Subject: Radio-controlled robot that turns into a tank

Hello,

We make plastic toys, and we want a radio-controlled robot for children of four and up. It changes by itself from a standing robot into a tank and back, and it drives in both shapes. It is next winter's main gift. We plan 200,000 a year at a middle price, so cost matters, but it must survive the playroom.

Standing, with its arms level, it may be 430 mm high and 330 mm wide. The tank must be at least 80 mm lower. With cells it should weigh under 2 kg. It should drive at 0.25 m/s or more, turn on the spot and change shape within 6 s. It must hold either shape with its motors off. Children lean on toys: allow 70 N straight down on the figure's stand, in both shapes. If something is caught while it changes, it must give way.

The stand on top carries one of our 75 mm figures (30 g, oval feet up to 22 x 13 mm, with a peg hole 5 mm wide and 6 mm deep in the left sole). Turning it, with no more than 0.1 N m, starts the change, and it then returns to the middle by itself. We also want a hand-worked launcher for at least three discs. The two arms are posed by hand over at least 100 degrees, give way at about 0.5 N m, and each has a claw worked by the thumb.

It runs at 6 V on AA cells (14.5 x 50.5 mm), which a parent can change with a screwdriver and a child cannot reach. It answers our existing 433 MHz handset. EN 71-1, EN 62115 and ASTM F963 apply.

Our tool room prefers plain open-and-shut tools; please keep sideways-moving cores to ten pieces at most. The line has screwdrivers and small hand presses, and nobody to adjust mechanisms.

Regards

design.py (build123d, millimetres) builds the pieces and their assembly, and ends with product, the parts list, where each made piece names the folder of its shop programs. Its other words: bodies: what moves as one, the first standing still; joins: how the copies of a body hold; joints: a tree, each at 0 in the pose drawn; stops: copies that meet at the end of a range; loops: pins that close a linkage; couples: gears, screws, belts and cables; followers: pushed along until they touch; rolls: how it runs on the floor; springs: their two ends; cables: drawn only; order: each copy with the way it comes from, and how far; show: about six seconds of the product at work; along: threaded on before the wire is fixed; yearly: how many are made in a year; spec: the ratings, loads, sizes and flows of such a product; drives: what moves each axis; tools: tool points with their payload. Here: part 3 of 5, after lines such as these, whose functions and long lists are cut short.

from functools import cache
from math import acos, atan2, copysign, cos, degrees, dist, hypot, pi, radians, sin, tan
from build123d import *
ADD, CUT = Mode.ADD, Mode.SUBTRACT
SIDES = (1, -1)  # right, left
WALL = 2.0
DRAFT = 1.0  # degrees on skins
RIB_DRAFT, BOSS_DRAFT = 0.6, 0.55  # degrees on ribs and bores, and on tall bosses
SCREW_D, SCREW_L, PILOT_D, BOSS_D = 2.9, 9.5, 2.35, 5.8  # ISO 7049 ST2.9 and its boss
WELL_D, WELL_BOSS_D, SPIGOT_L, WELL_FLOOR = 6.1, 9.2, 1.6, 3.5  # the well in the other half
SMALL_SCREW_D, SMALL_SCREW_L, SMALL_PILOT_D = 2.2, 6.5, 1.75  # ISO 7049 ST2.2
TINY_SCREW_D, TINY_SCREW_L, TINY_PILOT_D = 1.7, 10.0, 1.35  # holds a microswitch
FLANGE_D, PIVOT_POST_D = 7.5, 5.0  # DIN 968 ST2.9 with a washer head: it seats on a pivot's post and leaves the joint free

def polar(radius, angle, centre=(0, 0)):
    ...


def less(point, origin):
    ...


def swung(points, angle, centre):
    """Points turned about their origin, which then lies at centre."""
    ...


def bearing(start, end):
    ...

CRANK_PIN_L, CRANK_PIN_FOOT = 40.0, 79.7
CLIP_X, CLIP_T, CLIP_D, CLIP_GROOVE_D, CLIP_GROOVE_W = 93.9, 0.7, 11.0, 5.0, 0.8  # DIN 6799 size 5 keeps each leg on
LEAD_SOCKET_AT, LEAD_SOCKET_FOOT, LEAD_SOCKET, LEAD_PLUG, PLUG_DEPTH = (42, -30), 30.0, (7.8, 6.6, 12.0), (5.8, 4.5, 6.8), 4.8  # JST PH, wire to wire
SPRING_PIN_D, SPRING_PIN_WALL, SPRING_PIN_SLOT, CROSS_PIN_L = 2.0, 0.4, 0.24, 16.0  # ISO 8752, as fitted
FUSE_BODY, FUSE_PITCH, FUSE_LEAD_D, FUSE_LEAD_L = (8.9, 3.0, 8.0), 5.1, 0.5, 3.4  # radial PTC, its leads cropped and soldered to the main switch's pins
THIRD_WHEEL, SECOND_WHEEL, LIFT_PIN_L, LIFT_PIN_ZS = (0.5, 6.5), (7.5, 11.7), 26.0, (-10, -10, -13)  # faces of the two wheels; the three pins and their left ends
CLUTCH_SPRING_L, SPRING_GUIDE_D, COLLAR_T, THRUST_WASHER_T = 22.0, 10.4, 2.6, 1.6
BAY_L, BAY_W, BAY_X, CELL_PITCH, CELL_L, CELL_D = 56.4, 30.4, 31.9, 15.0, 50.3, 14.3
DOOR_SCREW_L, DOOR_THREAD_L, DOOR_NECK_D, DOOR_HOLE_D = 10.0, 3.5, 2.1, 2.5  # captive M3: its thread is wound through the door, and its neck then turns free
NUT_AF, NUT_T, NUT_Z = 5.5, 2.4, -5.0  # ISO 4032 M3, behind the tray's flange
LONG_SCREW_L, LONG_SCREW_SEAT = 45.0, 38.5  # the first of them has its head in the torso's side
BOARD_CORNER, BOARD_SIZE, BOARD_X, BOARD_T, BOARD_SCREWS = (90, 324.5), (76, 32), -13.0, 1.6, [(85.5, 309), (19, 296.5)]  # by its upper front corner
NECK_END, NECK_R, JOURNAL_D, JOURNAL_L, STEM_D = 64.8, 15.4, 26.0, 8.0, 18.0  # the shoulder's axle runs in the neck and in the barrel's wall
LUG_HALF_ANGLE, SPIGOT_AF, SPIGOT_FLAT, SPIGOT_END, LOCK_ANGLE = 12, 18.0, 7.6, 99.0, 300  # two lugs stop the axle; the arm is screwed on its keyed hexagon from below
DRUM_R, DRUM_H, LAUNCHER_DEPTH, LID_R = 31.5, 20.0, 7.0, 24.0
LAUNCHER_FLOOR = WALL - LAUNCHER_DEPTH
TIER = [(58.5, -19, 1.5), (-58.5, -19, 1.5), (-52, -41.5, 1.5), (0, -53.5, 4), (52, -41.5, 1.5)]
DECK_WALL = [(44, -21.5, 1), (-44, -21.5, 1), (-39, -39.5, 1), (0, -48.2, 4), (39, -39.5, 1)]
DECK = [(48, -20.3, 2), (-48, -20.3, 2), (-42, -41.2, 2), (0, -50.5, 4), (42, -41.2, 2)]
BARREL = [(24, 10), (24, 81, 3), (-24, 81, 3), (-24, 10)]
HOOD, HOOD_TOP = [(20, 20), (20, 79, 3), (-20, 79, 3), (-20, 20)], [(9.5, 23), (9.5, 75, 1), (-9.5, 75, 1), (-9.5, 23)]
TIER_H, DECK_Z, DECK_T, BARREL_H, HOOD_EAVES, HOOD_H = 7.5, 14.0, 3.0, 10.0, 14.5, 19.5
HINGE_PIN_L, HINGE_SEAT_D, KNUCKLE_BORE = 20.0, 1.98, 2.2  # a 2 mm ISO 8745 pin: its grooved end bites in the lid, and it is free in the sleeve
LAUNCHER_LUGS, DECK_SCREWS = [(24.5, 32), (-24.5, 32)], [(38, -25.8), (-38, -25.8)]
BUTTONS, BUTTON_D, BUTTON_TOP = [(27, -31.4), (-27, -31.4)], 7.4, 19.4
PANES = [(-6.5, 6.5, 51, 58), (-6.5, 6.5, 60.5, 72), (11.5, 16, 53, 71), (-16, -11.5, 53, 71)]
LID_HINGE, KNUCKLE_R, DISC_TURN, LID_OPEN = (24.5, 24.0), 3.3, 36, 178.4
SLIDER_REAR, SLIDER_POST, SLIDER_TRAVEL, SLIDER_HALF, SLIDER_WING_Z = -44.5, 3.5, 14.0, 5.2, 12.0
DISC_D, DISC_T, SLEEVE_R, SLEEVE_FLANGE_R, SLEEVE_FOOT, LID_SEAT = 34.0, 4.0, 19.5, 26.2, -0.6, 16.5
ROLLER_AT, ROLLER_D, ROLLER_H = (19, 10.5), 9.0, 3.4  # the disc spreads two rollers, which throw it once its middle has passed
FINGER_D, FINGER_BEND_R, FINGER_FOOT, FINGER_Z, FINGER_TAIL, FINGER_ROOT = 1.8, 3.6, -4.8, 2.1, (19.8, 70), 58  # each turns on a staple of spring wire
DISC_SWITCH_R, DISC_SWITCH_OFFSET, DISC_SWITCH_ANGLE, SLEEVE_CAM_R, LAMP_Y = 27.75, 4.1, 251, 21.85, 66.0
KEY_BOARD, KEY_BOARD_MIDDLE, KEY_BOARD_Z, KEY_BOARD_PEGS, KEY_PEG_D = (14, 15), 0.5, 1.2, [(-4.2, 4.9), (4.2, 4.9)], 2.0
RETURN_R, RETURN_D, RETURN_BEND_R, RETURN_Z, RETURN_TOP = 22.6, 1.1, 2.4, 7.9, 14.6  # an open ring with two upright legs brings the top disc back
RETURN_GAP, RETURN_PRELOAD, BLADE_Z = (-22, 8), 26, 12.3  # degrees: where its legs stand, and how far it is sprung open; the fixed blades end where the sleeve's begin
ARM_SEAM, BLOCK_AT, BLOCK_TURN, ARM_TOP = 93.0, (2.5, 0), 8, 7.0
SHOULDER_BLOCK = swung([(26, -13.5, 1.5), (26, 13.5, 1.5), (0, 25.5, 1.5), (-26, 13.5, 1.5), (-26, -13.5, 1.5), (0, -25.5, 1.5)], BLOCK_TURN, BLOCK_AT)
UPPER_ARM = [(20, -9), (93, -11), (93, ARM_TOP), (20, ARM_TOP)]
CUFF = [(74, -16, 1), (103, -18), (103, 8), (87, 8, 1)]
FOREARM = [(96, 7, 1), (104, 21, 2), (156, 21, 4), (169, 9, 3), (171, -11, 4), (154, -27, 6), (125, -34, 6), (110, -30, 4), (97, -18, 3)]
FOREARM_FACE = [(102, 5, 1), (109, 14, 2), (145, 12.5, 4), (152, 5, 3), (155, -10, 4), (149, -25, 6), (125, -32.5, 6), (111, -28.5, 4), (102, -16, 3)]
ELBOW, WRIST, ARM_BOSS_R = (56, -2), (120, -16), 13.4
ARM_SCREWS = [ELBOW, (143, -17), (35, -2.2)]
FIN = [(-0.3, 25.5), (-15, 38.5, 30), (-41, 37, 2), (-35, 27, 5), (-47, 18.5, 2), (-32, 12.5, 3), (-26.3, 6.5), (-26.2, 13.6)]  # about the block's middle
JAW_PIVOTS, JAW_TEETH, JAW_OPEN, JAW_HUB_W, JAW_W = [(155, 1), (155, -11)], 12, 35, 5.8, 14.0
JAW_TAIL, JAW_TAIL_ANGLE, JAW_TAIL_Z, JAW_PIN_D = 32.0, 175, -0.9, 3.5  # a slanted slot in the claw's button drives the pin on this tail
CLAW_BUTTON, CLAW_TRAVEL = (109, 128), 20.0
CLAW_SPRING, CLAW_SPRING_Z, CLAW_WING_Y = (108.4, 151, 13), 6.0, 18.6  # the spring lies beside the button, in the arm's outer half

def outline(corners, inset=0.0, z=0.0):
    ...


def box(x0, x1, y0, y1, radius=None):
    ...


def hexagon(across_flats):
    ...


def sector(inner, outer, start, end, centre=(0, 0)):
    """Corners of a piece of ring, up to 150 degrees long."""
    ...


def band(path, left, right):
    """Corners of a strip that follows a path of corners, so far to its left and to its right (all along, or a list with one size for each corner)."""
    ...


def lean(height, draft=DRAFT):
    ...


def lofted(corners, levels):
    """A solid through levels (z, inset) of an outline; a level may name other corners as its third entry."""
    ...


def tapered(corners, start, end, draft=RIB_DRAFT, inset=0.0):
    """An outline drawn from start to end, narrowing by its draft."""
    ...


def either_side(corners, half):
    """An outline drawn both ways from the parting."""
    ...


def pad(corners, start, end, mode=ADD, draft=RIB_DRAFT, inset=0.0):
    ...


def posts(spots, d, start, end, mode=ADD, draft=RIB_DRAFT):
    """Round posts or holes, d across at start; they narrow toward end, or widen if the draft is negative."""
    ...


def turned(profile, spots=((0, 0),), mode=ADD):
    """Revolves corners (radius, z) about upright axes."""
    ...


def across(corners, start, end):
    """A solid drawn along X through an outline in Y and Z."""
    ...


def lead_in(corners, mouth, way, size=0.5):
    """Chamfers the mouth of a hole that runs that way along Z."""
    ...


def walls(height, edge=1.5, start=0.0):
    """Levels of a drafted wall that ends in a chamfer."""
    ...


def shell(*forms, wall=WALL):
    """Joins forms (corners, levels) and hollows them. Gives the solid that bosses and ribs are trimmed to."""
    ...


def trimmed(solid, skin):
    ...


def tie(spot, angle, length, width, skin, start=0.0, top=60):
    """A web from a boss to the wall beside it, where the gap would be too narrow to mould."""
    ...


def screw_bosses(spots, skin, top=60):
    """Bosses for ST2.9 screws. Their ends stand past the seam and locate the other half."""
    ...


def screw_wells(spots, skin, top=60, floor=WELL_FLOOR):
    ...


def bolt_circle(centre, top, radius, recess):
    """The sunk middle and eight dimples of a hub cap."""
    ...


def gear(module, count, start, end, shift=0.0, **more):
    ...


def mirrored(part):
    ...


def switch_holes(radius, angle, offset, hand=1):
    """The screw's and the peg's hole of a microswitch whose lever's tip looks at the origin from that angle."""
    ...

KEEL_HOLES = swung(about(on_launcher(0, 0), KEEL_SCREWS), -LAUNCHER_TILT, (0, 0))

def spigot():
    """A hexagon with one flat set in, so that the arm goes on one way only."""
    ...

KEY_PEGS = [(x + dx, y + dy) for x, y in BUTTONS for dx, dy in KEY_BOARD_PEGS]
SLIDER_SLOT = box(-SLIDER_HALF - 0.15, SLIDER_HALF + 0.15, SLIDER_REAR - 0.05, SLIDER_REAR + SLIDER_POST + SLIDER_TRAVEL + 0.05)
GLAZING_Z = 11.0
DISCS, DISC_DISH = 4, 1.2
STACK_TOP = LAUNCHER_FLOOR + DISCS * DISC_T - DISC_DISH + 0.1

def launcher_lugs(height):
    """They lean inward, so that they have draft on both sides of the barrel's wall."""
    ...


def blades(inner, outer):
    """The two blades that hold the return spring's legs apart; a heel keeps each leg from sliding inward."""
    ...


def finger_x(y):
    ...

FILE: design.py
def make_launcher_top():
    with BuildPart() as top:
        skin = shell(([(0, 0, DRUM_R)], walls(DRUM_H, 1.3)), (TIER, walls(TIER_H, 1.3)), (DECK_WALL, walls(DECK_Z, 1.3)), (BARREL, walls(BARREL_H)),
                     (HOOD, [(0, 0), (HOOD_EAVES, 0.25), (HOOD_H, 0.25, HOOD_TOP)]), wall=1.8)
        posts([(0, 0)], 2 * SLEEVE_FLANGE_R + 3, DRUM_H - 1, LID_SEAT - 1.4)  # collar for the sleeve's flange; in front the knuckle's bracket runs on a wider one
        pad(sector(27, 30.2, 30, 150), DRUM_H - 1.4, LID_SEAT - 1.4)
        posts([(0, 0)], 2 * SLEEVE_FLANGE_R + 0.5, LID_SEAT + 0.2, 14, CUT, -RIB_DRAFT)
        for gap in (sector(22, 28.85, 72.5 - DISC_TURN, 107.5 + DISC_TURN), box(-7, 7, -28.8, -24)):  # for the knuckle's bracket and the slider
            pad(gap, 14, LID_SEAT + 0.2, CUT, 0)
        posts([(0, 0)], 2 * LID_R + 0.7, DRUM_H + 1, 14, CUT)
        pad(sector(22, 28.65, 78.3 - DISC_TURN, 101.7 + DISC_TURN), 14, DRUM_H + 1, CUT, 0)
        pad(SLIDER_SLOT, 5, DRUM_H + 1, CUT, -RIB_DRAFT)
        pad(box(-SLIDER_HALF - 0.4, SLIDER_HALF + 0.4, -30, -26.8), DECK_Z + DECK_T, DRUM_H + 1, CUT, -RIB_DRAFT)
        posts(BUTTONS, BUTTON_D + 0.4, 10, DECK_Z + 1, CUT, 0)
        pad(box(-20, -15, -24, -20), 5, 6.2, CUT)  # clears the disc switch
        for pane in PANES:
            pad(box(*pane, 0.8), 11, DRUM_H, CUT, -RIB_DRAFT)
        pad(box(-7, 7, 31, 38), HOOD_H - 0.5, HOOD_H + 1.6, draft=25)  # blocks and ribs of the hood and the deck
        for side in SIDES:
            pad(box(side * 8.2, side * 10.2, 31, 50), HOOD_H - 1.2, HOOD_H + 0.6, draft=10)
            pad(box(side * 23, side * 25.2, 38, 41), 0, BARREL_H - 1.5)
            pad(box(side * 23.4, side * 26, 42, 54.5), 2.2, BARREL_H + 1, CUT, -DRAFT)  # sunk strip, open upward
            pad(sector(4, 6.2, 90 + 90 * side - 68, 90 + 90 * side + 68, (side * LAUNCHER_LUGS[0][0], LAUNCHER_LUGS[0][1])), BARREL_H - 1, HOOD_EAVES - 1)  # arch round the lug
            pad([(side * 23, 55), (side * 26.5, 58), (side * 26.5, 64), (side * 23, 67)], 0, BARREL_H - 1.6, draft=4)
            for y in (-26.5, -30, -33.5):
                x = 44 + (y + 21.5) * 5 / 18
                pad(box(side * (x - 1.4), side * (x + 1.7), y - 0.9, y + 0.9), TIER_H - 0.5, DECK_Z)
        pad(box(-12, 12, 77.6, 80.7), BARREL_H - 1.6, HOOD_EAVES - 0.5, draft=DRAFT)  # brow over the muzzle
        launcher_lugs(11.6)
        posts(LAUNCHER_LUGS, 5.6, 11, 13, CUT, -20)
        posts(LAUNCHER_LUGS, PILOT_D, 0, 9.4, CUT)
        posts(DECK_SCREWS, BOSS_D, 0, DECK_Z - 1, draft=-RIB_DRAFT)
        posts(DECK_SCREWS, PILOT_D, 0, DECK_Z - 2, CUT)
        for side in SIDES:  # the launch fingers pass under the lugs, and a rib keeps each one down
            pad(box(side * 17.9, side * 22.05, 26, 38), -1, FINGER_Z + FINGER_D / 2 + 0.3, CUT)
            pad(box(side * 18.4, side * 22.6, FINGER_ROOT + 3, FINGER_ROOT + 4.4), FINGER_Z + 1.05, BARREL_H - 1.6, draft=-RIB_DRAFT)
        for y in (49.2, 73.6):  # the glazing is welded to these
            pad(box(-7, 7, y - 0.7, y + 0.7), GLAZING_Z + 1.4, HOOD_H - 1.2 if y < 60 else HOOD_H - 1.8, draft=-RIB_DRAFT)
        add(lofted(None, [(0, 0, box(-2.6, 2.6, -53.6, -51.2)), (7, 0, box(-2.7, 2.7, -53.7, -51.1))]))
        revolve(Pos(0, 0, 7) * outline([(0, -46.8), (2.2, -46.8), (2.2, -56), (2.9, -56), (2.9, -58.5), (2, -59.4), (0, -59.4)]), Axis((0, 0, 7), (0, 1, 0)))  # nub at the deck's tip
    return top.part


def make_launcher_bottom():
    floor, down = LAUNCHER_FLOOR, lambda height, edge: [(-z, inset) for z, inset in walls(height, edge)]
    trough, half = box(-7.4, 7.4, -46.6, -20), DISC_D / 2 + 0.4
    screwed, pegged = switch_holes(DISC_SWITCH_R, DISC_SWITCH_ANGLE, DISC_SWITCH_OFFSET)
    with BuildPart() as bottom:
        forms = [[(0, 0, DRUM_R)], BARREL, trough]
        add([lofted(corners, down(LAUNCHER_DEPTH, 1.3)) for corners in forms])
        pad(TIER, 0, -WALL, draft=10)
        for corners in forms:
            pad(corners, 1, floor, CUT, DRAFT, WALL)
        launcher_lugs(-LAUNCHER_DEPTH)
        add([tapered(box(side * 23, side * 25.2, 38, 41), 0, 1.3 - LAUNCHER_DEPTH) for side in SIDES])  # the barrel's ribs run on
        posts(LAUNCHER_LUGS, WELL_D, -WALL, -9, CUT, -RIB_DRAFT)
        posts(LAUNCHER_LUGS + DECK_SCREWS, SCREW_D + 0.2, -3, 1, CUT, 0)
        pad(box(-half, half, 70, 85), floor, 1, CUT, -RIB_DRAFT)  # muzzle
        for side in SIDES:  # the discs' channel, the sleeve's seat, and the slot that holds each finger's tail
            pad(box(side * half, side * (half + 1.5), 49, 77.5), floor - 0.3, -0.3)
            pad(sector(half, SLEEVE_R + 0.4, 234 + 56 * side, 306 + 56 * side), floor - 0.3, SLEEVE_FOOT)
            pad(box(side * 0.9, side * 2.02, -19.2, -17.4), floor - 0.3, -1.2)  # the slider's spring stands on these
            along = lambda start, end, half_width: band([(side * finger_x(y), y) for y in (start, end)], half_width, half_width)
            r, tail = FINGER_D / 2 + 0.02, FINGER_TAIL[1]
            pad(box(side * (half + 0.05), side * 22.15, FINGER_ROOT, tail + 2.4), floor - 0.3, FINGER_Z + 1)
            pad(along(FINGER_ROOT - 1, tail + 1.1, r), FINGER_Z + 2, FINGER_Z - r, CUT, 0)
            pad(along(tail - FINGER_BEND_R - 0.5, tail + 1.1, r), FINGER_Z, FINGER_Z - FINGER_BEND_R, CUT, 0)
            pad(along(FINGER_ROOT + 1.5, tail - FINGER_BEND_R - 2, r - 0.1), FINGER_Z, floor, CUT)
            posts([(side * FINGER_TAIL[0], tail)], FINGER_D + 0.02, 0, FINGER_FOOT, CUT, 0)
        for start, stop in ((185, 214), (290, 355)):
            pad(sector(SLEEVE_R + 0.15, SLEEVE_R + 1.7, start, stop), floor - 0.3, 1.6)
        for blade in blades(SLEEVE_R + 0.7, 26.6):  # the return spring's fixed blades with their brace, and the ribs that it lies on
            add(lofted(blade, [(floor - 0.3, -lean(BLADE_Z - floor, BOSS_DRAFT)), (BLADE_Z - 0.7, 0), (BLADE_Z - 0.2, 0.3)]))
        pad(sector(24.6, 26.1, RETURN_GAP[0] + 3, RETURN_GAP[1] - 3), floor - 0.3, BLADE_Z - 1)
        for angle in (RETURN_GAP[0] - 12, 183):
            pad(swung(box(SLEEVE_CAM_R + 0.3, 25.6, -0.8, 0.8), angle, (0, 0)), floor - 0.3, RETURN_Z - RETURN_D / 2 - 0.05)
        posts([screwed, pegged], 4.2, floor - 0.3, 0)
        posts([pegged], 1.95, -1, 4.5)
        posts([screwed], TINY_PILOT_D, 1, floor - 0.2, CUT, 0)
        posts(KEY_PEGS, 3.8, -1, KEY_BOARD_Z)
        posts(BUTTONS, 3.4, -1, KEY_BOARD_Z)  # under the key switches
        posts(KEY_PEGS, KEY_PEG_D + 0.08, 0, KEY_BOARD_Z + BOARD_T + 0.6, draft=0)
        pad(sector(21.6, 28.4, 187, 229), floor + 1, -9, CUT, 0)  # the loom's 8-way plug passes this
        for along, up in KEEL_HOLES:  # tabs that the torso's screw bosses pass through
            tab = across([(along - 4.6, -LAUNCHER_DEPTH + 0.5), (along - 4.4, up - 4.4, 4), (along + 4.4, up - 4.4, 4), (along + 4.6, -LAUNCHER_DEPTH + 0.5)], -3, 0)
            add(tab & tapered(box(-2.35, -0.1, -60, 60), -LAUNCHER_DEPTH + 1, -40))
            add(Solid.make_cylinder(BOSS_D / 2 + 0.15, 6, Plane((-4, along, up), z_dir=(1, 0, 0))), mode=CUT)
    return bottom.part


def make_deck_plate():
    with BuildPart() as deck:
        add(lofted(DECK, walls(DECK_Z + DECK_T, 1.2, DECK_Z)))
        posts([(0, 0)], 2 * DRUM_R - 0.1, DECK_Z - 1, DRUM_H, CUT, 0)
        pad(SLIDER_SLOT, DECK_Z - 1, DRUM_H, CUT, -RIB_DRAFT, -0.15)
        posts(BUTTONS, BUTTON_D + 0.4, DECK_Z - 1, DRUM_H, CUT, 0)
    return deck.part


def make_glazing():
    with BuildPart() as glazing:
        pad(box(-17, 17, 48, 74.4, 1), GLAZING_Z, GLAZING_Z + 1.4)
        for pane, high in zip(PANES[:2], (HOOD_H + 0.5, HOOD_H + 1.4)):
            add(lofted(box(*pane, 0.8), [(GLAZING_Z + 1, 0.05), (high - 1, 0.2), (high, 1.2)]))
            pad(box(*pane), GLAZING_Z - 1, high - 2, CUT, inset=1.7)
        x0, x1, y0, y1 = PANES[1]
        for side in SIDES:
            add(across([(y0 + 1.3, HOOD_H + 1), ((y0 + y1) / 2, HOOD_H + 4.4, 5), (y1 - 1.3, HOOD_H + 1)], side * 3.6 - 0.9, side * 3.6 + 0.9))
            facet = Solid.extrude(Plane.XZ * outline([(side * 9, 8), (side * 20, 8), (side * 20, HOOD_EAVES + 0.5), (side * 9, HOOD_H + 0.7)], z=-80), (0, -40, 0))
            add(tapered(box(*PANES[2 if side > 0 else 3], 0.8), GLAZING_Z + 1, DRUM_H, inset=0.05) & facet)
        posts([(0, LAMP_Y)], 5.8, GLAZING_Z, HOOD_H, draft=-RIB_DRAFT)  # socket for a 3 mm LED
        posts([(0, LAMP_Y)], 3.06, GLAZING_Z - 1, GLAZING_Z + 4.6, CUT, 0)
    return glazing.part


def make_sleeve():
    """The magazine. It turns with the lid, and either flank of its cam presses the switch."""
    y, z = LID_HINGE
    with BuildPart() as sleeve:
        turned([(SLEEVE_R, SLEEVE_FOOT), (SLEEVE_R + 0.2, LID_SEAT - 1.6), (SLEEVE_FLANGE_R, LID_SEAT - 1.6), (SLEEVE_FLANGE_R, LID_SEAT), (DISC_D / 2 + 0.8, LID_SEAT), (DISC_D / 2 + 0.6, SLEEVE_FOOT)])
        r = KNUCKLE_R
        add(lofted([(7.3, 17.2), (7.3, 27.7), (0, 29.6, 28), (-7.3, 27.7), (-7.3, 17.2), (0, 18.8)], [(10, 0.06), (LID_SEAT - 1.6, 0), (LID_SEAT, 0.03)]))  # bracket for the knuckle
        add(across([(y + 0.3, LID_SEAT - 1.6), (y + r + 0.15, LID_SEAT - 1.6), (y + r, z + r, r - 0.05), (y - r, z + r, r - 0.05), (y - r, z - r, r - 0.05), (y + 0.2, z - r)], -6, 6) & tapered(box(-5.2, 5.2, 0, 40), 14, 30))
        add(Solid.make_cylinder(KNUCKLE_BORE / 2, 14, Plane((-7, y, z), z_dir=(1, 0, 0))), mode=CUT)
        for blade in blades(SLEEVE_R - 0.5, SLEEVE_FLANGE_R - 0.6):  # either one carries a leg of the return spring round
            pad(blade, BLADE_Z + 0.2, LID_SEAT - 1, draft=-RIB_DRAFT, inset=0.02)
        pad(box(-5.6, 5.6, y - r - 0.4, y + 0.35), LID_SEAT + 1, 5, CUT, -RIB_DRAFT)  # window under the knuckle
        for side in SIDES:
            at = lambda radius, angle: polar(radius, DISC_SWITCH_ANGLE + side * angle)
            pad([at(19, 4), *[at(SLEEVE_CAM_R, angle) for angle in range(20, 45, 6)], at(19, 46), at(19, 25)], 2, LID_SEAT - 1, draft=-RIB_DRAFT)
    return sleeve.part


def make_lid():
    """The blue disc, with hollows for a figure's feet."""
    y, z = LID_HINGE
    crest, top, r = DRUM_H + 0.2, DRUM_H + 0.9, KNUCKLE_R
    with BuildPart() as lid:
        add(lofted([(0, 0, LID_R)], [(LID_SEAT + 0.05, 0.1), (crest, 0), (top, 0.7)]))
        pad(box(-5.7, 5.7, y - KNUCKLE_R - 0.6, 30), LID_SEAT - 1, top + 1, CUT, -RIB_DRAFT)
        pad([(-15, 10.5, 2), (0, -0.5, 2), (15, 10.5, 2), (10.5, 18.5, 2), (-10.5, 18.5, 2)], LID_SEAT - 1, top - WALL, CUT, DRAFT)  # cored from below
        for side in SIDES:
            hollow = Pos(side * 12.5, -4) * Rot(0, 0, side * 45)
            loft([hollow * Face(Wire.make_ellipse(13 - inset, 8.3 - inset, Plane.XY.offset(level))) for level, inset in ((top - 2.3, 1.5), (top + 0.1, 0))], ruled=True, mode=CUT)
            start = side * 8.1 - 2.1
            add(across([(y - 5.5, crest), (y + r, crest, r), (y + r, z + r, r - 0.05), (y - r + 0.6, z + r, r - 0.05)], start - 1, start + 5) & tapered(box(start, start + 4.2, 0, 40), crest, 30))
        add(Solid.make_cylinder(HINGE_SEAT_D / 2, 30, Plane((-15, y, z), z_dir=(1, 0, 0))), mode=CUT)
        pad(box(-0.9, 0.9, -9, 9), top - 1.5, STACK_TOP)  # keeps the discs down
        turned([(0, top - 2.5), (2.2, top - 2.5), (2.1, top + 2.4, 1.6), (0, top + 2.5)], [(-11.3, -7.5)])
        add(across([(-17, top - 0.5), (-15.5, top + 7, 1.5), (-5, top + 8, 2), (4.5, top - 0.5)], -2, 2) & tapered(box(-1.25, 1.25, -30, 30), top - 1, top + 10, 2))
    return lid.part


def make_slider():
    """Its wings run under the deck's roof, and its two prongs push the lowest disc."""
    front, foot, wing, knob, top = SLIDER_REAR + SLIDER_POST, LAUNCHER_FLOOR + 0.05, SLIDER_WING_Z, DECK_Z + DECK_T + 0.3, DRUM_H + 1.2
    slope, rear = lean(knob - foot, RIB_DRAFT), SLIDER_REAR - 2.4
    width = lambda z: box(lean(z - wing, RIB_DRAFT) - SLIDER_HALF, SLIDER_HALF - lean(z - wing, RIB_DRAFT), -60, 0)
    with BuildPart() as slider:
        add(across([(SLIDER_REAR + slope, foot), (front, foot), (front - slope - 0.04, top - 0.8), (front - 1, top), (rear + 0.8, top), (rear + 0.05, top - 0.8), (rear, knob), (SLIDER_REAR, knob)], -6, 6))
        add(lofted(None, [(z, 0, width(z)) for z in (foot - 1, wing, top + 1)]), mode=Mode.INTERSECT)
        pad(box(-0.72, 0.72, front - 1, -DISC_D / 2 - 0.6), foot + 0.8, foot + 2.9)  # guides the spring
        pad(box(-1.2, 1.2, front - 1, front + 1), foot - 1, foot + 0.8, CUT)  # lets the lower die reach the guide
        for side in SIDES:
            pad(box(side * 2.2, side * 5, front - 1, -DISC_D / 2 - 0.05), foot, foot + 3.5)
            pad(box(side * (SLIDER_HALF - 0.6), side * 10, SLIDER_REAR + 1.6, front - 0.4), wing, wing - 2)
            pad(box(side * (SLIDER_HALF + 0.2), side * 10, front - 1, front + 4), wing, wing - 2, inset=0.05)
    return slider.part


def bent_wire(d, path):
    with BuildPart() as wire:
        sweep(Face(Wire.make_circle(d / 2, Plane(path @ 0, z_dir=path % 0))), path)
    return wire.part

def make_launch_finger():
    """A staple whose one leg is its roller's axle, at the origin; X runs to the other, which stands in the floor. Only a passing disc bends it, by 2.5 mm at 6 N."""
    span = dist(ROLLER_AT, FINGER_TAIL)
    with BuildLine() as path:
        FilletPolyline((0, 0, FINGER_FOOT), (0, 0, FINGER_Z), (span, 0, FINGER_Z), (span, 0, FINGER_FOOT), radius=FINGER_BEND_R)
    return bent_wire(FINGER_D, path.wire())


def make_roller():
    r, bore = ROLLER_D / 2, FINGER_D / 2 + 0.07
    with BuildPart() as roller:
        turned([(bore, 0), (r - 0.3, 0), (r, 0.3), (r - 0.03, ROLLER_H - 0.3), (r - 0.3, ROLLER_H), (bore + 0.3, ROLLER_H), (bore, ROLLER_H - 0.3)])
    return roller.part


RETURN_RUN = RETURN_BEND_R + 1.2  # from the ring's end to its leg
RETURN_LEG_R, RETURN_LEAD = hypot(RETURN_R, RETURN_RUN), degrees(atan2(RETURN_RUN, RETURN_R))


def make_return_spring():
    """Its legs grip the fixed blades and the sleeve's together, so that turning either way opens it further."""
    (low, high), ends = RETURN_GAP, []
    with BuildLine() as path:
        for leg, end in ((high, high + RETURN_LEAD), (low, low - RETURN_LEAD)):
            ends.append((*polar(RETURN_R, end), RETURN_Z))
            FilletPolyline((*polar(RETURN_LEG_R, leg), RETURN_TOP), (*polar(RETURN_LEG_R, leg), RETURN_Z), ends[-1], radius=RETURN_BEND_R)
        ThreePointArc(ends[0], (-RETURN_R, 0, RETURN_Z), ends[1])
    return bent_wire(RETURN_D, path.wire())


def make_disc():
    r = DISC_D / 2
    with BuildPart() as disc:
        turned([(4, DISC_DISH), (r - 3.2, DISC_DISH), (r - 2.6, 0), (r - 0.6, 0), (r, 0.6), (r - 0.03, DISC_T - 0.6), (r - 0.6, DISC_T), (r - 2.6, DISC_T), (r - 3.2, DISC_T - DISC_DISH), (4, DISC_T - DISC_DISH)])
    return disc.part


KEY_TOP = KEY_BOARD_Z + BOARD_T + 5  # top of the tactile switch


def make_button():
    r, flange = BUTTON_D / 2, DECK_Z - 2.3
    with BuildPart() as button:
        turned([(0, KEY_TOP), (1.3, KEY_TOP), (1.5, BUTTON_TOP - 1.8), (r - 1.15, BUTTON_TOP - 1.8), (r - 1.05, flange - 1.2), (r + 1, flange - 1.2), (r + 1, flange), (r, flange),
                (r - 0.1, BUTTON_TOP, 1.2), (0, BUTTON_TOP)])
    return button.part


def make_key_board():
    width, length = KEY_BOARD
    with BuildPart() as board:
        with Locations((0, KEY_BOARD_MIDDLE, BOARD_T / 2)):
            Box(width, length, BOARD_T)
        posts(KEY_BOARD_PEGS, KEY_PEG_D, -1, 3, CUT, 0)
    return board.part


# ================================================================ arms
JAW_PIN = polar(JAW_TAIL, JAW_TAIL_ANGLE, JAW_PIVOTS[0])
CLAW_SLOT = JAW_PIN, less(polar(JAW_TAIL, JAW_TAIL_ANGLE + JAW_OPEN, JAW_PIVOTS[0]), (CLAW_TRAVEL, 0))  # where the pin stands in the button, shut and open
LOCK_SEAT = SPIGOT_AF / 2 + 1.4
FIN_ROOT = [(-19, 16.7), (-8, 21.8)]  # ends of the notch that traps the fin
TRIM_ROOT = (33, 41), (71, 79)


def arm_half(outer):
    face, collar = 23 if outer else 22, ARM_SEAM - NECK_END - 0.2
    with BuildPart() as half:
        forms = [(SHOULDER_BLOCK, walls(face - 2.5, 3)), (UPPER_ARM, walls(13, 2)), (CUFF, walls(17, 3)), ([(*ELBOW, ARM_BOSS_R)], walls(15.5 if outer else 21, 2)),
                 (FOREARM, [(0, 0), (12, lean(12)), (23, lean(12), FOREARM_FACE)]), ([(*WRIST, ARM_BOSS_R)], walls(28, 1.8)),
                 (SHOULDER_BLOCK, [(face - 4, 4.2), (face - 1.4, 4.3), (face, 5.6)])]
        skin = shell(*forms)
        for hand in (1, -1):  # flats that leave a band round the block's middle
            pad(swung(box(-9, 9, hand * 24.1, hand * 30), BLOCK_TURN, BLOCK_AT), 11, face, CUT, -DRAFT)
        bolt_circle(WRIST, 28, 8.8, 5)
        pad(band([(112, 9.5), (139, 4.5)], 3.8, 3.8), 24, 22.1, CUT, 20)  # a ram, sunk in the forearm's side
        pad(band([(109.6, 12), (108.4, 4.4)], 1.8, 1.8), 21.5, 24.4, draft=12)  # its clevis
        posts([(163, -0.6)], 5.4, 13.5, 20.6, draft=6)  # knob and prong at the forearm's tip
        pad(band([(157, -23.4), (167, -24.4)], 1.7, 1.7), 0, 11, draft=DRAFT)
        ram = Plane((113, 9.3, 21.9), z_dir=(27, -5, 0))
        add([Solid.make_cylinder(r, length, ram.offset(start)) & Solid.make_box(200, 60, 9, Plane((0, -30, 22))) for r, start, length in ((1.6, 0, 25), (2.8, 4, 17))])
        if outer:
            add([tapered(box(-4.2 + 3.2 * k, -2.9 + 3.2 * k, -11, 11, 0.5), face - 0.8, face + 1, -15) for k in range(6)], mode=CUT)  # louvres
            posts([ELBOW], 21.4, 14.7, 16, CUT, -12)  # the dome stands in a groove
            turned([(0, 14.5), (9.7, 14.5), (8.6, 19.6, 7), (0.6, 21), (0, 21)], [ELBOW])
            turned([(0, 12), (7.9, 12), (7.8, 15), (6.8, 17.9, 5), (0, 19)], [ELBOW], CUT)
            skin = Pos(0, 0, -0.8) * (Pos(0, 0, 0.8) * skin + tapered([(*ELBOW, 4)], 10, 20.4))
            screw_bosses(ARM_SCREWS, skin)
        else:
            turned([(0, face - 1), (16.4, face - 1), (16.3, collar - 0.6), (15.6, collar), (0, collar)])
            posts([(0, 0)], 28.6, face - 3, collar - WALL, CUT)
            tie(ARM_SCREWS[2], 270, 6.4, 6, skin, top=12)
            screw_wells(ARM_SCREWS, skin)
        socket, at_seam = swung(spigot(), LOCK_ANGLE, (0, 0)), lean(collar, RIB_DRAFT) - 0.06  # for the shoulder's axle
        pad(socket, 0, face - 1.4 if outer else collar - 1, draft=-RIB_DRAFT, inset=at_seam - 1.7)
        pad(socket, 0, face - WALL if outer else collar + 1, CUT, RIB_DRAFT if outer else -RIB_DRAFT, at_seam)
        if not outer:
            lead_in(socket, collar, -1)
        lock = Plane((0, 0, 0), z_dir=(*polar(1, LOCK_ANGLE), 0))
        add([Solid.make_cylinder(SMALL_SCREW_D / 2 + 0.1, 12, lock), Solid.make_cylinder(2.4, 20, lock.offset(LOCK_SEAT))], mode=CUT)  # its screw, and the way for the driver
        for pivot in JAW_PIVOTS:
            trimmed(tapered([(*pivot, 3.6)], JAW_HUB_W / 2 + 0.2, 30, -RIB_DRAFT), skin)
        posts(JAW_PIVOTS, 4.2, 0, 18.5, CUT)
        pad(box(159.2, 176, -29, 19.5), -1, JAW_W / 2 + 0.5, CUT)  # the claw's mouth
        pad(box(CLAW_BUTTON[0] - 0.05, CLAW_BUTTON[1] + CLAW_TRAVEL + 0.05, 16, 25), -1, 2.3, CUT)  # the button's slot
        if outer:  # a trough and a seat for its spring
            start, end, y = CLAW_SPRING
            for corners, level in ((box(end + 0.1, end + 1.4, y - 4.6, y + 3.2), 2.6), (box(start + 1, end + 1, y - 4.9, y - 3.6), 2.6), (box(start + 1, end + 1, y - 0.7, y + 0.7), CLAW_SPRING_Z + 3.6)):
                trimmed(tapered(corners, level, 30, -RIB_DRAFT), skin)
        pad(swung(band(FIN_ROOT, 2, 3), BLOCK_TURN, BLOCK_AT), -1, 2.1, CUT)
        for start, end in TRIM_ROOT:
            pad(box(start, end, ARM_TOP - 3, ARM_TOP + 2), -1, 6.1, CUT)
    return half.part


@cache
def make_right_arm_outer():
    return arm_half(True)


@cache
def make_left_arm_inner():
    return arm_half(False)


def make_left_arm_outer():
    return mirrored(make_right_arm_outer())


def make_right_arm_inner():
    return mirrored(make_left_arm_inner())


def make_fin():
    start, end = FIN_ROOT
    way = bearing(start, end)
    root = lambda along, down: polar(down, way - 90, polar(along, way, start))
    length = dist(start, end)
    with BuildPart() as fin:
        add(either_side(FIN, 2.9))
        for face in (1, -1):
            pad([(-6.5, 25.5), (-16.5, 34.6, 24), (-33.5, 34, 0.6), (-30.5, 26.5, 6), (-39, 19.5, 0.6), (-27.5, 15.3)], face * 1.2, face * 3.5, CUT, -20)
        add(either_side([root(0.2, -1), root(0.2, 2.5), root(-2, 2.5), root(-2, 4.5), root(length + 2, 4.5), root(length + 2, 2.5), root(length - 0.2, 2.5), root(length - 0.2, -1)], 1.95))
    return fin.part


def make_arm_trim():
    """The grey ram on the upper arm."""
    foot, under = ARM_TOP + 0.1, ARM_TOP - WALL - 0.2
    with BuildPart() as trim:
        add(either_side([(31, foot), (45.5, foot), (51, 11.7, 8), (61, 11.7, 8), (66.5, foot), (84, foot), (84, 9.4), (77.5, 9.4), (76, 14, 3), (68, 14, 3), (66.5, 11.6), (61, 13.4), (46, 13.4), (44.5, 12),
                         (43.5, 14, 1), (35.5, 14, 1), (33.5, 11), (31, 10.6)], 6))
        for start, end in TRIM_ROOT:
            add(either_side([(start + 0.2, foot + 0.4), (start + 0.2, under), (start - 1.5, under), (start - 1.5, under - 1.6), (end + 1.5, under - 1.6), (end + 1.5, under), (end - 0.2, under), (end - 0.2, foot + 0.4)], 5.9))
        for pocket in ([(35.2, 5.2), (38.8, 5.2), (38.8, 8.8), (43.5, 8.8), (42.6, 12.2), (35.8, 12.2)], [(73.2, 5.2), (76.4, 5.2), (74.6, 12.2), (68.8, 12.2), (68.2, 8.8), (73.2, 8.8)]):  # cored
            for face in (1, -1):
                pad(pocket, face * 1, face * 7, CUT, -DRAFT)
    return trim.part


def profiled(corners, near, far):
    """A solid drawn along Y through an outline in X and Z."""
    return Solid.extrude(Plane.XZ * outline(corners, z=-near), (0, far - near, 0))


def claw_slot(near, far):
    (shut, wide_open), r = CLAW_SLOT, JAW_PIN_D / 2 + 0.15
    way = bearing(shut, wide_open)
    return profiled([(*corner, r - 0.1) for corner in band([polar(-r - 0.3, way, shut), polar(r + 0.3, way, wide_open)], r, r)], near, far)


def make_claw_button():
    """Pushed forward against its spring, it opens the claw. X along the arm, Z up, as it is moulded."""
    start, end = CLAW_BUTTON
    (_, (x, low)), top, wing, heel = CLAW_SLOT, 21.15, CLAW_WING_Y, CLAW_SPRING[0] - 2.6
    with BuildPart() as button:
        add(profiled([(start, top), (start, wing), (heel, wing), (x - 3.9, 11), (x - 3.6, low - 4, 3), (x + 3, low - 4, 2), (end - 0.3, JAW_PIN[1] - 2, 4),
                      (end - 0.1, wing - WALL), (end + 1, wing - WALL), (end + 1, wing), (end, wing), (end, top)], -3, 3))
        add(lofted(box(90, 140, -2.1, 2.1), [(low - 5, lean(wing - low + 5, BOSS_DRAFT)), (wing, 0), (top + 0.5, 0)]), mode=Mode.INTERSECT)
        pad(box(90, 140, -JAW_TAIL_Z - 0.7, 5), low - 5, 8.5, CUT, 0.55)  # the jaw's tail lies beside the blade
        add(claw_slot(-5, 5), mode=CUT)
        pad(box(heel, CLAW_SPRING[0], -9, 9), wing, CLAW_SPRING[2] - 3.2)  # two wings run under the forearm's roof; the rear one bears on the spring
        pad(box(end + 0.3, end + 3.3, -9, 9), wing, wing - WALL)
        add(lofted(box(start, end, -9, 9, 1), walls(top + 2.8, 1.2, top)))
        for side in SIDES:
            add(profiled([(start + 3, top + 2), (start + 6, top + 7, 4), (end - 6, top + 7, 4), (end - 3, top + 2)], -9, 9) & tapered(box(start, end, side * 4.2 - 1.6, side * 4.2 + 1.6), top + 1, top + 10, 3))
    return button.part


def jaw(phase, tail=False):
    finger = band([(4, 0), (15, 4.5, 14), (29, 4, 10), (37.5, -4.2)], 1.9, 1.9)
    with BuildPart() as claw:
        gear(1, JAW_TEETH, -JAW_HUB_W / 2, JAW_HUB_W / 2, backlash=0.3, phase=phase)
        add(either_side(finger, JAW_HUB_W / 2 - 0.1))
        add(either_side(band([(10.5, 2.66), (15, 4.5, 10), (29, 4, 10), (37.5, -4.2)], 2, 2), JAW_W / 2))
        if tail:
            pin = polar(JAW_TAIL, JAW_TAIL_ANGLE)
            for reach, top in ((7.1, JAW_HUB_W / 2), (JAW_TAIL, JAW_TAIL_Z)):
                pad(band([polar(3, JAW_TAIL_ANGLE), polar(reach, JAW_TAIL_ANGLE)], 2.7, 2.7), top, -JAW_HUB_W / 2, draft=0)
            posts([pin], JAW_PIN_D + 2.4, JAW_TAIL_Z, -JAW_HUB_W / 2, draft=0)
            posts([pin], JAW_PIN_D, JAW_TAIL_Z, 2)
            for face in (1, -1):
                posts([polar(4.4, JAW_TAIL_ANGLE)], 2.4, face * 0.8, face * JAW_HUB_W, CUT, -RIB_DRAFT)
        for face in (1, -1):
            posts([(0, 0)], 4, 0, face * 8)
            posts([(0, 0)], 1.9, 0, face * 8, CUT, -RIB_DRAFT)
    return claw.part


def make_upper_jaw():
    return jaw(0, tail=True)


def make_lower_jaw():
    return jaw(180 / JAW_TEETH)


# ================================================================ bought parts
def pan_screw(d, length, head_d, head_h, shank=None):
    with BuildPart() as screw:
        turned([(0, -length), *(shank or [(0.1 * d, -length), (d / 2, 0.8 * d - length), (d / 2, 0), (head_d / 2, 0)]), (head_d / 2, 0.55 * head_h), (0.33 * head_d, head_h), (0, head_h)])
        for angle in (0, 90):  # cross recess
            add(Rot(0, 0, angle) * across([(-0.27 * head_d, head_h + 0.1), (-0.3, 0.3 * head_h), (0.3, 0.3 * head_h), (0.27 * head_d, head_h + 0.1)], -0.12 * d, 0.12 * d), mode=CUT)
    return screw.part


def make_screw():
    return pan_screw(SCREW_D, SCREW_L, 5.5, 2.4)


def make_long_screw():
    return pan_screw(SCREW_D, LONG_SCREW_L, 5.5, 2.4)


def make_pivot_screw():
    with BuildPart() as screw:
        add(make_screw())
        posts([(0, 0)], FLANGE_D, 0, 0.6, draft=0)
    return screw.part


def make_door_screw():
    neck, thread = DOOR_NECK_D / 2, DOOR_THREAD_L - DOOR_SCREW_L
    return pan_screw(3, DOOR_SCREW_L, 5.6, 2.4, [(1.2, -DOOR_SCREW_L), (1.5, 0.3 - DOOR_SCREW_L), (1.5, thread), (neck, thread), (neck, 0), (2.8, 0)])


def make_nut():
    with BuildPart() as nut:
        extrude(outline(hexagon(NUT_AF)), NUT_T)
        Hole(1.5)
    return nut.part


def make_clip():
    """An E-clip, open toward -Y."""
    with BuildPart() as clip:
        Cylinder(CLIP_D / 2, CLIP_T, align=(Align.CENTER, Align.CENTER, Align.MIN))
        Hole(CLIP_GROOVE_D / 2)
        pad([(-2.1, 0), (-2.1, -2), (-3, -6), (3, -6), (2.1, -2), (2.1, 0)], -1, 2, CUT, 0)
    return clip.part


def make_small_screw():
    return pan_screw(SMALL_SCREW_D, SMALL_SCREW_L, 4.2, 1.8)


def make_tiny_screw():
    return pan_screw(TINY_SCREW_D, TINY_SCREW_L, 3.2, 1.4)


def dowel(d, length):
    with BuildPart() as pin:
        Cylinder(d / 2, length, align=(Align.CENTER, Align.CENTER, Align.MIN))
        chamfer(pin.edges().filter_by(GeomType.CIRCLE), d / 10)
    return pin.part


def make_gear_pin():
    return dowel(2, 20)


def make_lift_pin():
    return dowel(2, LIFT_PIN_L)


def make_thick_lift_pin():
    return dowel(3, LIFT_PIN_L)


def make_rod_pin():
    return dowel(3, 28)


def make_crank_pin():
    return dowel(4, CRANK_PIN_L)


def make_cross_pin():
    with BuildPart() as pin:
        with Locations((0, 0, -CROSS_PIN_L / 2)):
            Cylinder(SPRING_PIN_D / 2, CROSS_PIN_L)
            chamfer(pin.edges().filter_by(GeomType.CIRCLE), 0.45, SPRING_PIN_WALL / 2)
            Cylinder(SPRING_PIN_D / 2 - SPRING_PIN_WALL, CROSS_PIN_L, mode=CUT)
        with Locations((0, -SPRING_PIN_D / 2, -CROSS_PIN_L / 2)):
            Box(SPRING_PIN_SLOT, SPRING_PIN_D, CROSS_PIN_L, mode=CUT)
    return pin.part


def make_hinge_pin():
    return dowel(2, HINGE_PIN_L)


def plain_washer(bore, d, thickness):
    with BuildPart() as washer:
        Cylinder(d / 2, thickness, align=(Align.CENTER, Align.CENTER, Align.MIN))
        Hole(bore / 2)
    return washer.part


def make_washer():
    return plain_washer(4.3, 12, 1)


def make_thrust_washer():
    return plain_washer(8.4, 16, THRUST_WASHER_T)


def make_cell():
    r = CELL_D / 2
    with BuildPart() as cell:
        turned([(0, 0), (r - 0.4, 0), (r, 0.5), (r, CELL_L - 1.7), (r - 0.4, CELL_L - 1.2), (2.55, CELL_L - 1.2), (2.55, CELL_L), (0, CELL_L)])
    return cell.part


def make_lamp():
    with BuildPart() as lamp:
        turned([(0, 0), (1.9, 0), (1.9, 1), (1.5, 1), (1.5, 5.16, 1.4), (0, 5.16)])
        with Locations((1.25, 0, -2), (-1.25, 0, -2)):
            Box(0.5, 0.5, 4)
    return lamp.part


def plug_outline():
    length, width, _ = LEAD_PLUG
    return [*box(-length / 2, length / 2, -width / 2, width / 2)[:3], (0.8, width / 2), (0.8, width / 2 + 0.4), (-0.8, width / 2 + 0.4), (-0.8, width / 2), (-length / 2, width / 2)]  # with its key


def make_lead_socket():
    length, width, height = LEAD_SOCKET
    with BuildPart() as socket:
        Box(length, width, height, align=(Align.CENTER, Align.CENTER, Align.MIN))
        pad(plug_outline(), height - PLUG_DEPTH, height + 1, CUT, 0, 0.02)  # it grips the plug
    return socket.part


def make_lead_plug():
    with BuildPart() as plug:
        pad(plug_outline(), 0, LEAD_PLUG[2], draft=0)
    return plug.part


def make_capacitor():
    """A ceramic disc that lies behind a motor, with a lead to each of its terminals."""
    reach = DC_MOTOR_D * 0.33 - 0.2
    with BuildPart() as capacitor:
        turned([(0, -1), (2.5, -1, 0.8), (2.5, 1, 0.8), (0, 1)])
        Cylinder(0.25, 2 * reach, rotation=(0, 90, 0))
    return capacitor.part


def make_resettable_fuse():
    """It stands on the tips of its two leads."""
    with BuildPart() as fuse:
        with Locations((0, 0, FUSE_LEAD_L)):
            Box(*FUSE_BODY, align=(Align.CENTER, Align.CENTER, Align.MIN))
        fillet(fuse.edges(), 1)
        posts([(side * FUSE_PITCH / 2, 0) for side in SIDES], FUSE_LEAD_D, 0, FUSE_LEAD_L + 1, draft=0)
    return fuse.part


DC_MOTOR_D = 24.2  # can diameter
DC_MOTOR_FLATS = [18.3]  # thickness over the can's flats; none if it is round
DC_MOTOR_BODY = 30.8  # length of the can and its end cap
DC_MOTOR_CAP = 6  # length of the end cap
DC_MOTOR_TABS = 3.5  # length of the terminals behind it
DC_MOTOR_SHAFT = 2  # shaft diameter, round
DC_MOTOR_SHAFT_L = 10  # shaft's end from the front
DC_MOTOR_BOSS = 8  # boss round the shaft, diameter
DC_MOTOR_BOSS_H = 2  # boss height
DC_MOTOR_SCREWS = []  # threads in the front from the middle, along x; none if it is clamped
DC_MOTOR_THREAD = 0  # their thread
DC_MOTOR_VENTS = []  # cooling windows in the can, height; none if closed


def dc_motor_helper(width, top, length):
    with BuildSketch(Plane.XY.offset(top)) as outline:
        Circle(width / 2)
        for flats in DC_MOTOR_FLATS:
            Rectangle(width + 1, flats + width - DC_MOTOR_D, mode=Mode.INTERSECT)
    return extrude(outline.sketch, -length)


def make_dc_motor_motor():
    top = Align.CENTER, Align.CENTER, Align.MAX
    with BuildPart() as motor:
        add(dc_motor_helper(DC_MOTOR_D, 0, DC_MOTOR_BODY - DC_MOTOR_CAP))
        fillet(motor.faces().sort_by(Axis.Z)[-1].edges(), 0.9)  # the can is drawn from sheet
        add(dc_motor_helper(DC_MOTOR_D - 1, DC_MOTOR_CAP - DC_MOTOR_BODY, DC_MOTOR_CAP))  # plastic end cap
        Cylinder(DC_MOTOR_BOSS / 2, DC_MOTOR_BOSS_H, align=(Align.CENTER, Align.CENTER, Align.MIN))
        Cylinder(DC_MOTOR_SHAFT / 2 + 0.02, 2 * DC_MOTOR_BOSS_H + 2, mode=Mode.SUBTRACT)
        with Locations((0, 0, -DC_MOTOR_BODY)):
            Cylinder(DC_MOTOR_BOSS / 2, DC_MOTOR_TABS / 2, align=top)  # rear bearing
        with Locations((-DC_MOTOR_D * 0.33, 0, -DC_MOTOR_BODY), (DC_MOTOR_D * 0.33, 0, -DC_MOTOR_BODY)):
            Box(0.4, DC_MOTOR_D * 0.1, DC_MOTOR_TABS, align=top)  # terminals
        for x in DC_MOTOR_SCREWS:
            with Locations((x, 0, 0)):
                Cylinder(DC_MOTOR_THREAD / 2, 6, mode=Mode.SUBTRACT)
        for high in DC_MOTOR_VENTS:
            with Locations((0, DC_MOTOR_D / 2, -high), (0, -DC_MOTOR_D / 2, -high)):
                Box(DC_MOTOR_D * 0.35, 4, high, mode=Mode.SUBTRACT)
    return motor.part


def make_dc_motor_shaft():
    with BuildPart() as shaft:
        with Locations((0, 0, -DC_MOTOR_BOSS_H - 0.9)):
            Cylinder(DC_MOTOR_SHAFT / 2, DC_MOTOR_SHAFT_L + DC_MOTOR_BOSS_H + 0.9, align=(Align.CENTER, Align.CENTER, Align.MIN))
        chamfer(shaft.edges().group_by(Axis.Z)[-1], 0.2)
    return shaft.part


SUB_MICROSWITCH_LEVER_HX = -5.4  # lever's hinge along x
SUB_MICROSWITCH_LEVER_HY = 5.3  # lever's hinge above the mounting holes
SUB_MICROSWITCH_LEVER_REACH = 10.8  # lever's length from its hinge
SUB_MICROSWITCH_LEVER_LIFT = 12.5  # lever's slope at rest
SUB_MICROSWITCH_LEVER_WIDE = 3.2  # lever width
SUB_MICROSWITCH_LEVER_ROLLER = 0  # roller diameter, 0 for a plain lever
SUB_MICROSWITCH_LEVER_RISE = 0  # roller's axis above the lever
SUB_MICROSWITCH_LEVER_L = 12.8  # case length
SUB_MICROSWITCH_LEVER_H = 6.5  # case height
SUB_MICROSWITCH_LEVER_T = 5.8  # case thickness
SUB_MICROSWITCH_LEVER_BELOW = 1.5  # mounting holes above the case's foot
SUB_MICROSWITCH_LEVER_PITCH = 6.5  # between the mounting holes
SUB_MICROSWITCH_LEVER_HOLE = 2  # mounting hole
SUB_MICROSWITCH_LEVER_PX = -1.5  # plunger from the middle, along x
SUB_MICROSWITCH_LEVER_PD = 1.6  # plunger diameter
SUB_MICROSWITCH_LEVER_TX = [-5.08, 0, 5.08]  # terminals along x
SUB_MICROSWITCH_LEVER_TERM_W = 1.2  # terminal width
SUB_MICROSWITCH_LEVER_TERM_L = 3.5  # terminal length
SUB_MICROSWITCH_LEVER_TERM_T = 0.5  # terminal thickness
SUB_MICROSWITCH_LEVER_EYE = 0  # hole in the terminal, 0 for none


def make_sub_microswitch_lever_case():
    top = SUB_MICROSWITCH_LEVER_H - SUB_MICROSWITCH_LEVER_BELOW
    with BuildPart() as case:
        with Locations((0, top - SUB_MICROSWITCH_LEVER_H / 2, SUB_MICROSWITCH_LEVER_T / 2)):
            Box(SUB_MICROSWITCH_LEVER_L, SUB_MICROSWITCH_LEVER_H, SUB_MICROSWITCH_LEVER_T)
        chamfer(case.edges().filter_by(Axis.Z), 0.4)
        with Locations((-SUB_MICROSWITCH_LEVER_PITCH / 2, 0, SUB_MICROSWITCH_LEVER_T / 2), (SUB_MICROSWITCH_LEVER_PITCH / 2, 0, SUB_MICROSWITCH_LEVER_T / 2)):
            Cylinder(SUB_MICROSWITCH_LEVER_HOLE / 2, SUB_MICROSWITCH_LEVER_T, mode=Mode.SUBTRACT)
        with Locations((SUB_MICROSWITCH_LEVER_PX, top - 1.4, SUB_MICROSWITCH_LEVER_T / 2)):
            Box(SUB_MICROSWITCH_LEVER_PD + 0.9, 2.8, SUB_MICROSWITCH_LEVER_PD + 0.1, mode=Mode.SUBTRACT)  # the plunger's guide
        with Locations((SUB_MICROSWITCH_LEVER_HX, SUB_MICROSWITCH_LEVER_HY, SUB_MICROSWITCH_LEVER_T / 2)):
            Cylinder(0.65, SUB_MICROSWITCH_LEVER_WIDE + 0.2, mode=Mode.SUBTRACT)  # groove for the lever's hinge
        with BuildSketch(Plane.XY.offset(SUB_MICROSWITCH_LEVER_T - 1.2)):
            with Locations((0, top - SUB_MICROSWITCH_LEVER_H / 2)):
                Rectangle(SUB_MICROSWITCH_LEVER_L, SUB_MICROSWITCH_LEVER_H)
                Rectangle(SUB_MICROSWITCH_LEVER_L - 0.4, SUB_MICROSWITCH_LEVER_H - 0.4, mode=Mode.SUBTRACT)
        extrude(amount=0.15, mode=Mode.SUBTRACT)  # joint of case and cover
    return case.part


def make_sub_microswitch_lever_lever():
    under = (SUB_MICROSWITCH_LEVER_PX - SUB_MICROSWITCH_LEVER_HX) * tan(radians(SUB_MICROSWITCH_LEVER_LIFT)) + SUB_MICROSWITCH_LEVER_HY  # the lever's height over the plunger
    foot = SUB_MICROSWITCH_LEVER_H - SUB_MICROSWITCH_LEVER_BELOW - 1
    with BuildPart() as lever:
        with Locations(Location((SUB_MICROSWITCH_LEVER_HX, SUB_MICROSWITCH_LEVER_HY, SUB_MICROSWITCH_LEVER_T / 2), (0, 0, SUB_MICROSWITCH_LEVER_LIFT))):
            Cylinder(0.6, SUB_MICROSWITCH_LEVER_WIDE)  # rolled end, the hinge
            with Locations((SUB_MICROSWITCH_LEVER_REACH / 2, 0, 0)):
                Box(SUB_MICROSWITCH_LEVER_REACH, 0.3, SUB_MICROSWITCH_LEVER_WIDE)
            if SUB_MICROSWITCH_LEVER_ROLLER:
                with Locations((SUB_MICROSWITCH_LEVER_REACH, SUB_MICROSWITCH_LEVER_RISE / 2 + 0.3, SUB_MICROSWITCH_LEVER_WIDE / 2 - 0.15), (SUB_MICROSWITCH_LEVER_REACH, SUB_MICROSWITCH_LEVER_RISE / 2 + 0.3, 0.15 - SUB_MICROSWITCH_LEVER_WIDE / 2)):
                    Box(2, SUB_MICROSWITCH_LEVER_RISE + 0.9, 0.3)  # ears
                with Locations((SUB_MICROSWITCH_LEVER_REACH, SUB_MICROSWITCH_LEVER_RISE, 0)):
                    Cylinder(SUB_MICROSWITCH_LEVER_ROLLER / 2, SUB_MICROSWITCH_LEVER_WIDE - 0.6)
                    Cylinder(0.6, SUB_MICROSWITCH_LEVER_WIDE + 0.4)
        with Locations(Location((SUB_MICROSWITCH_LEVER_PX, (under - 0.1 + foot) / 2, SUB_MICROSWITCH_LEVER_T / 2), (90, 0, 0))):
            Cylinder(SUB_MICROSWITCH_LEVER_PD / 2, under - 0.1 - foot)  # the plunger, which follows the lever
    return lever.part


def make_sub_microswitch_lever_terminals():
    with BuildPart() as tabs:
        with Locations(*[(x, -SUB_MICROSWITCH_LEVER_BELOW - SUB_MICROSWITCH_LEVER_TERM_L / 2, SUB_MICROSWITCH_LEVER_T / 2) for x in SUB_MICROSWITCH_LEVER_TX]):
            Box(SUB_MICROSWITCH_LEVER_TERM_T, SUB_MICROSWITCH_LEVER_TERM_L, SUB_MICROSWITCH_LEVER_TERM_W)
        if SUB_MICROSWITCH_LEVER_EYE:
            with Locations(*[Location((x, -SUB_MICROSWITCH_LEVER_BELOW - SUB_MICROSWITCH_LEVER_TERM_L + 2.2, SUB_MICROSWITCH_LEVER_T / 2), (0, 90, 0)) for x in SUB_MICROSWITCH_LEVER_TX]):
                Cylinder(SUB_MICROSWITCH_LEVER_EYE / 2, 2, mode=Mode.SUBTRACT)
    return tabs.part


TACT_SWITCH_W = 6  # body, both ways
TACT_SWITCH_H = 5  # height of the button's top over the board
TACT_SWITCH_HB = 3.5  # height of the body over the board
TACT_SWITCH_BUTTON = 3.5  # button diameter
TACT_SWITCH_RIM = 5  # height of the button's round part; below H if a square head for a cap stands on it
TACT_SWITCH_SQ = 0.0  # side of the square head, 0 if none
TACT_SWITCH_PX = 8  # terminals apart along x, middle of hole or pad
TACT_SWITCH_PY = 4.5  # terminals apart along y
TACT_SWITCH_LEG = 0.7  # terminal width
TACT_SWITCH_PIN = 0  # terminal length below the board's top, 0 for surface mount
TACT_SWITCH_SPAN = 9  # width over the terminals


def make_tact_switch_body():
    side, pin = TACT_SWITCH_W / 2, TACT_SWITCH_PX / 2
    leg = [(side - 0.3, 1), (side - 0.3, 1.3), (side + 0.7, 1.3), (side + 0.7, 0.3), (TACT_SWITCH_SPAN / 2, 0.3), (TACT_SWITCH_SPAN / 2, 0), (side + 0.4, 0), (side + 0.4, 1)]
    if TACT_SWITCH_PIN:  # kinked, so that it holds in the board until it is soldered
        leg = [(side - 0.3, 1), (side - 0.3, 1.3), (pin + 0.15, 1.3), (pin + 0.15, 0), (TACT_SWITCH_SPAN / 2, -1), (pin + 0.15, -2), (pin + 0.1, -TACT_SWITCH_PIN),
               (pin - 0.1, -TACT_SWITCH_PIN), (pin - 0.15, -2), (TACT_SWITCH_SPAN / 2 - 0.3, -1), (pin - 0.15, 0), (pin - 0.15, 1)]
    with BuildPart() as body:
        with Locations((0, 0, (TACT_SWITCH_HB - 0.4) / 2)):
            Box(TACT_SWITCH_W, TACT_SWITCH_W, TACT_SWITCH_HB - 0.4)
        with Locations((0, 0, TACT_SWITCH_HB - 0.2)):
            Box(TACT_SWITCH_W - 0.3, TACT_SWITCH_W - 0.3, 0.4)  # the steel cover
        with Locations(*[(s * 0.38 * TACT_SWITCH_W, t * 0.38 * TACT_SWITCH_W, TACT_SWITCH_HB + 0.1) for s in (-1, 1) for t in (-1, 1)]):
            Cylinder(0.07 * TACT_SWITCH_W, 0.2)  # the pegs that rivet it on
        with Locations((0, 0, TACT_SWITCH_HB)):
            Cylinder(TACT_SWITCH_BUTTON / 2 + 0.1, 2.6, mode=Mode.SUBTRACT)
        for y in (-TACT_SWITCH_PY / 2, TACT_SWITCH_PY / 2):
            with BuildSketch(Plane.XZ.offset(y)):
                with BuildLine():
                    Polyline(*leg, close=True)
                make_face()
                mirror(about=Plane.YZ)
            extrude(amount=TACT_SWITCH_LEG / 2, both=True)
    return body.part


def make_tact_switch_button():
    with BuildPart() as button:
        with Locations((0, 0, TACT_SWITCH_HB - 0.8)):
            Cylinder(TACT_SWITCH_BUTTON / 2, TACT_SWITCH_RIM - TACT_SWITCH_HB + 0.8, align=(Align.CENTER, Align.CENTER, Align.MIN))
        chamfer(button.faces().sort_by(Axis.Z)[-1].edges(), 0.15)
        if TACT_SWITCH_SQ:
            with Locations((0, 0, (TACT_SWITCH_RIM + TACT_SWITCH_H) / 2)):
                Box(TACT_SWITCH_SQ, TACT_SWITCH_SQ, TACT_SWITCH_H - TACT_SWITCH_RIM)  # a cap presses onto it
    return button.part


SLIDE_SWITCH_L = 12.7  # body length along the travel
SLIDE_SWITCH_W = 6.9  # body width
SLIDE_SWITCH_H = 8  # body height, along the lever
SLIDE_SWITCH_TURN = 0  # 0: lever up from the board, 90: lever level with the board
SLIDE_SWITCH_MID = 4.0  # height of the body's middle above the board
SLIDE_SWITCH_LEVER = 4  # how far the lever stands out
SLIDE_SWITCH_LEVER_X = 4  # lever size along the travel
SLIDE_SWITCH_LEVER_Y = 3  # lever size across
SLIDE_SWITCH_TRAVEL = 4  # travel from one position to the next
SLIDE_SWITCH_WAYS = 2  # positions
SLIDE_SWITCH_PINS = [[-4.7, 0], [0, 0], [4.7, 0]]  # pins' places on the board, x and y
SLIDE_SWITCH_PEGS = []  # x of the frame's solder legs, if it has them
SLIDE_SWITCH_PIN = 1.2  # pin width


def make_slide_switch_body():
    run = SLIDE_SWITCH_TRAVEL * (SLIDE_SWITCH_WAYS - 1)
    with BuildPart() as body:
        with Locations(Location((0, 0, SLIDE_SWITCH_MID), (SLIDE_SWITCH_TURN, 0, 0))):
            Box(SLIDE_SWITCH_L - 0.4, SLIDE_SWITCH_W - 0.4, SLIDE_SWITCH_H)  # base
            with Locations((0, 0, 0.4)):
                Box(SLIDE_SWITCH_L, SLIDE_SWITCH_W, SLIDE_SWITCH_H - 0.8)  # steel frame folded round it
            with Locations((0, 0, SLIDE_SWITCH_H / 2)):
                Box(SLIDE_SWITCH_LEVER_X + run + 0.2, SLIDE_SWITCH_LEVER_Y + 0.2, 2, mode=Mode.SUBTRACT)
        with Locations(*[(x, y, -1.2) for x, y in SLIDE_SWITCH_PINS]):
            Box(SLIDE_SWITCH_PIN, 0.4, 4)
        for x in SLIDE_SWITCH_PEGS:
            with Locations((x, 0, -1)):
                Box(0.3, 1.1, 4)
    return body.part


def make_slide_switch_lever():
    with BuildPart() as lever:  # drawn at the -x end of its travel
        with Locations(Location((-SLIDE_SWITCH_TRAVEL * (SLIDE_SWITCH_WAYS - 1) / 2, 0, SLIDE_SWITCH_MID), (SLIDE_SWITCH_TURN, 0, 0))):
            with Locations((0, 0, SLIDE_SWITCH_H / 2 - 0.95)):
                Box(SLIDE_SWITCH_LEVER_X, SLIDE_SWITCH_LEVER_Y, SLIDE_SWITCH_LEVER + 0.95, align=(Align.CENTER, Align.CENTER, Align.MIN))
    return lever.part


SPEAKER_D = 28  # outside diameter
SPEAKER_H = 5  # depth over all
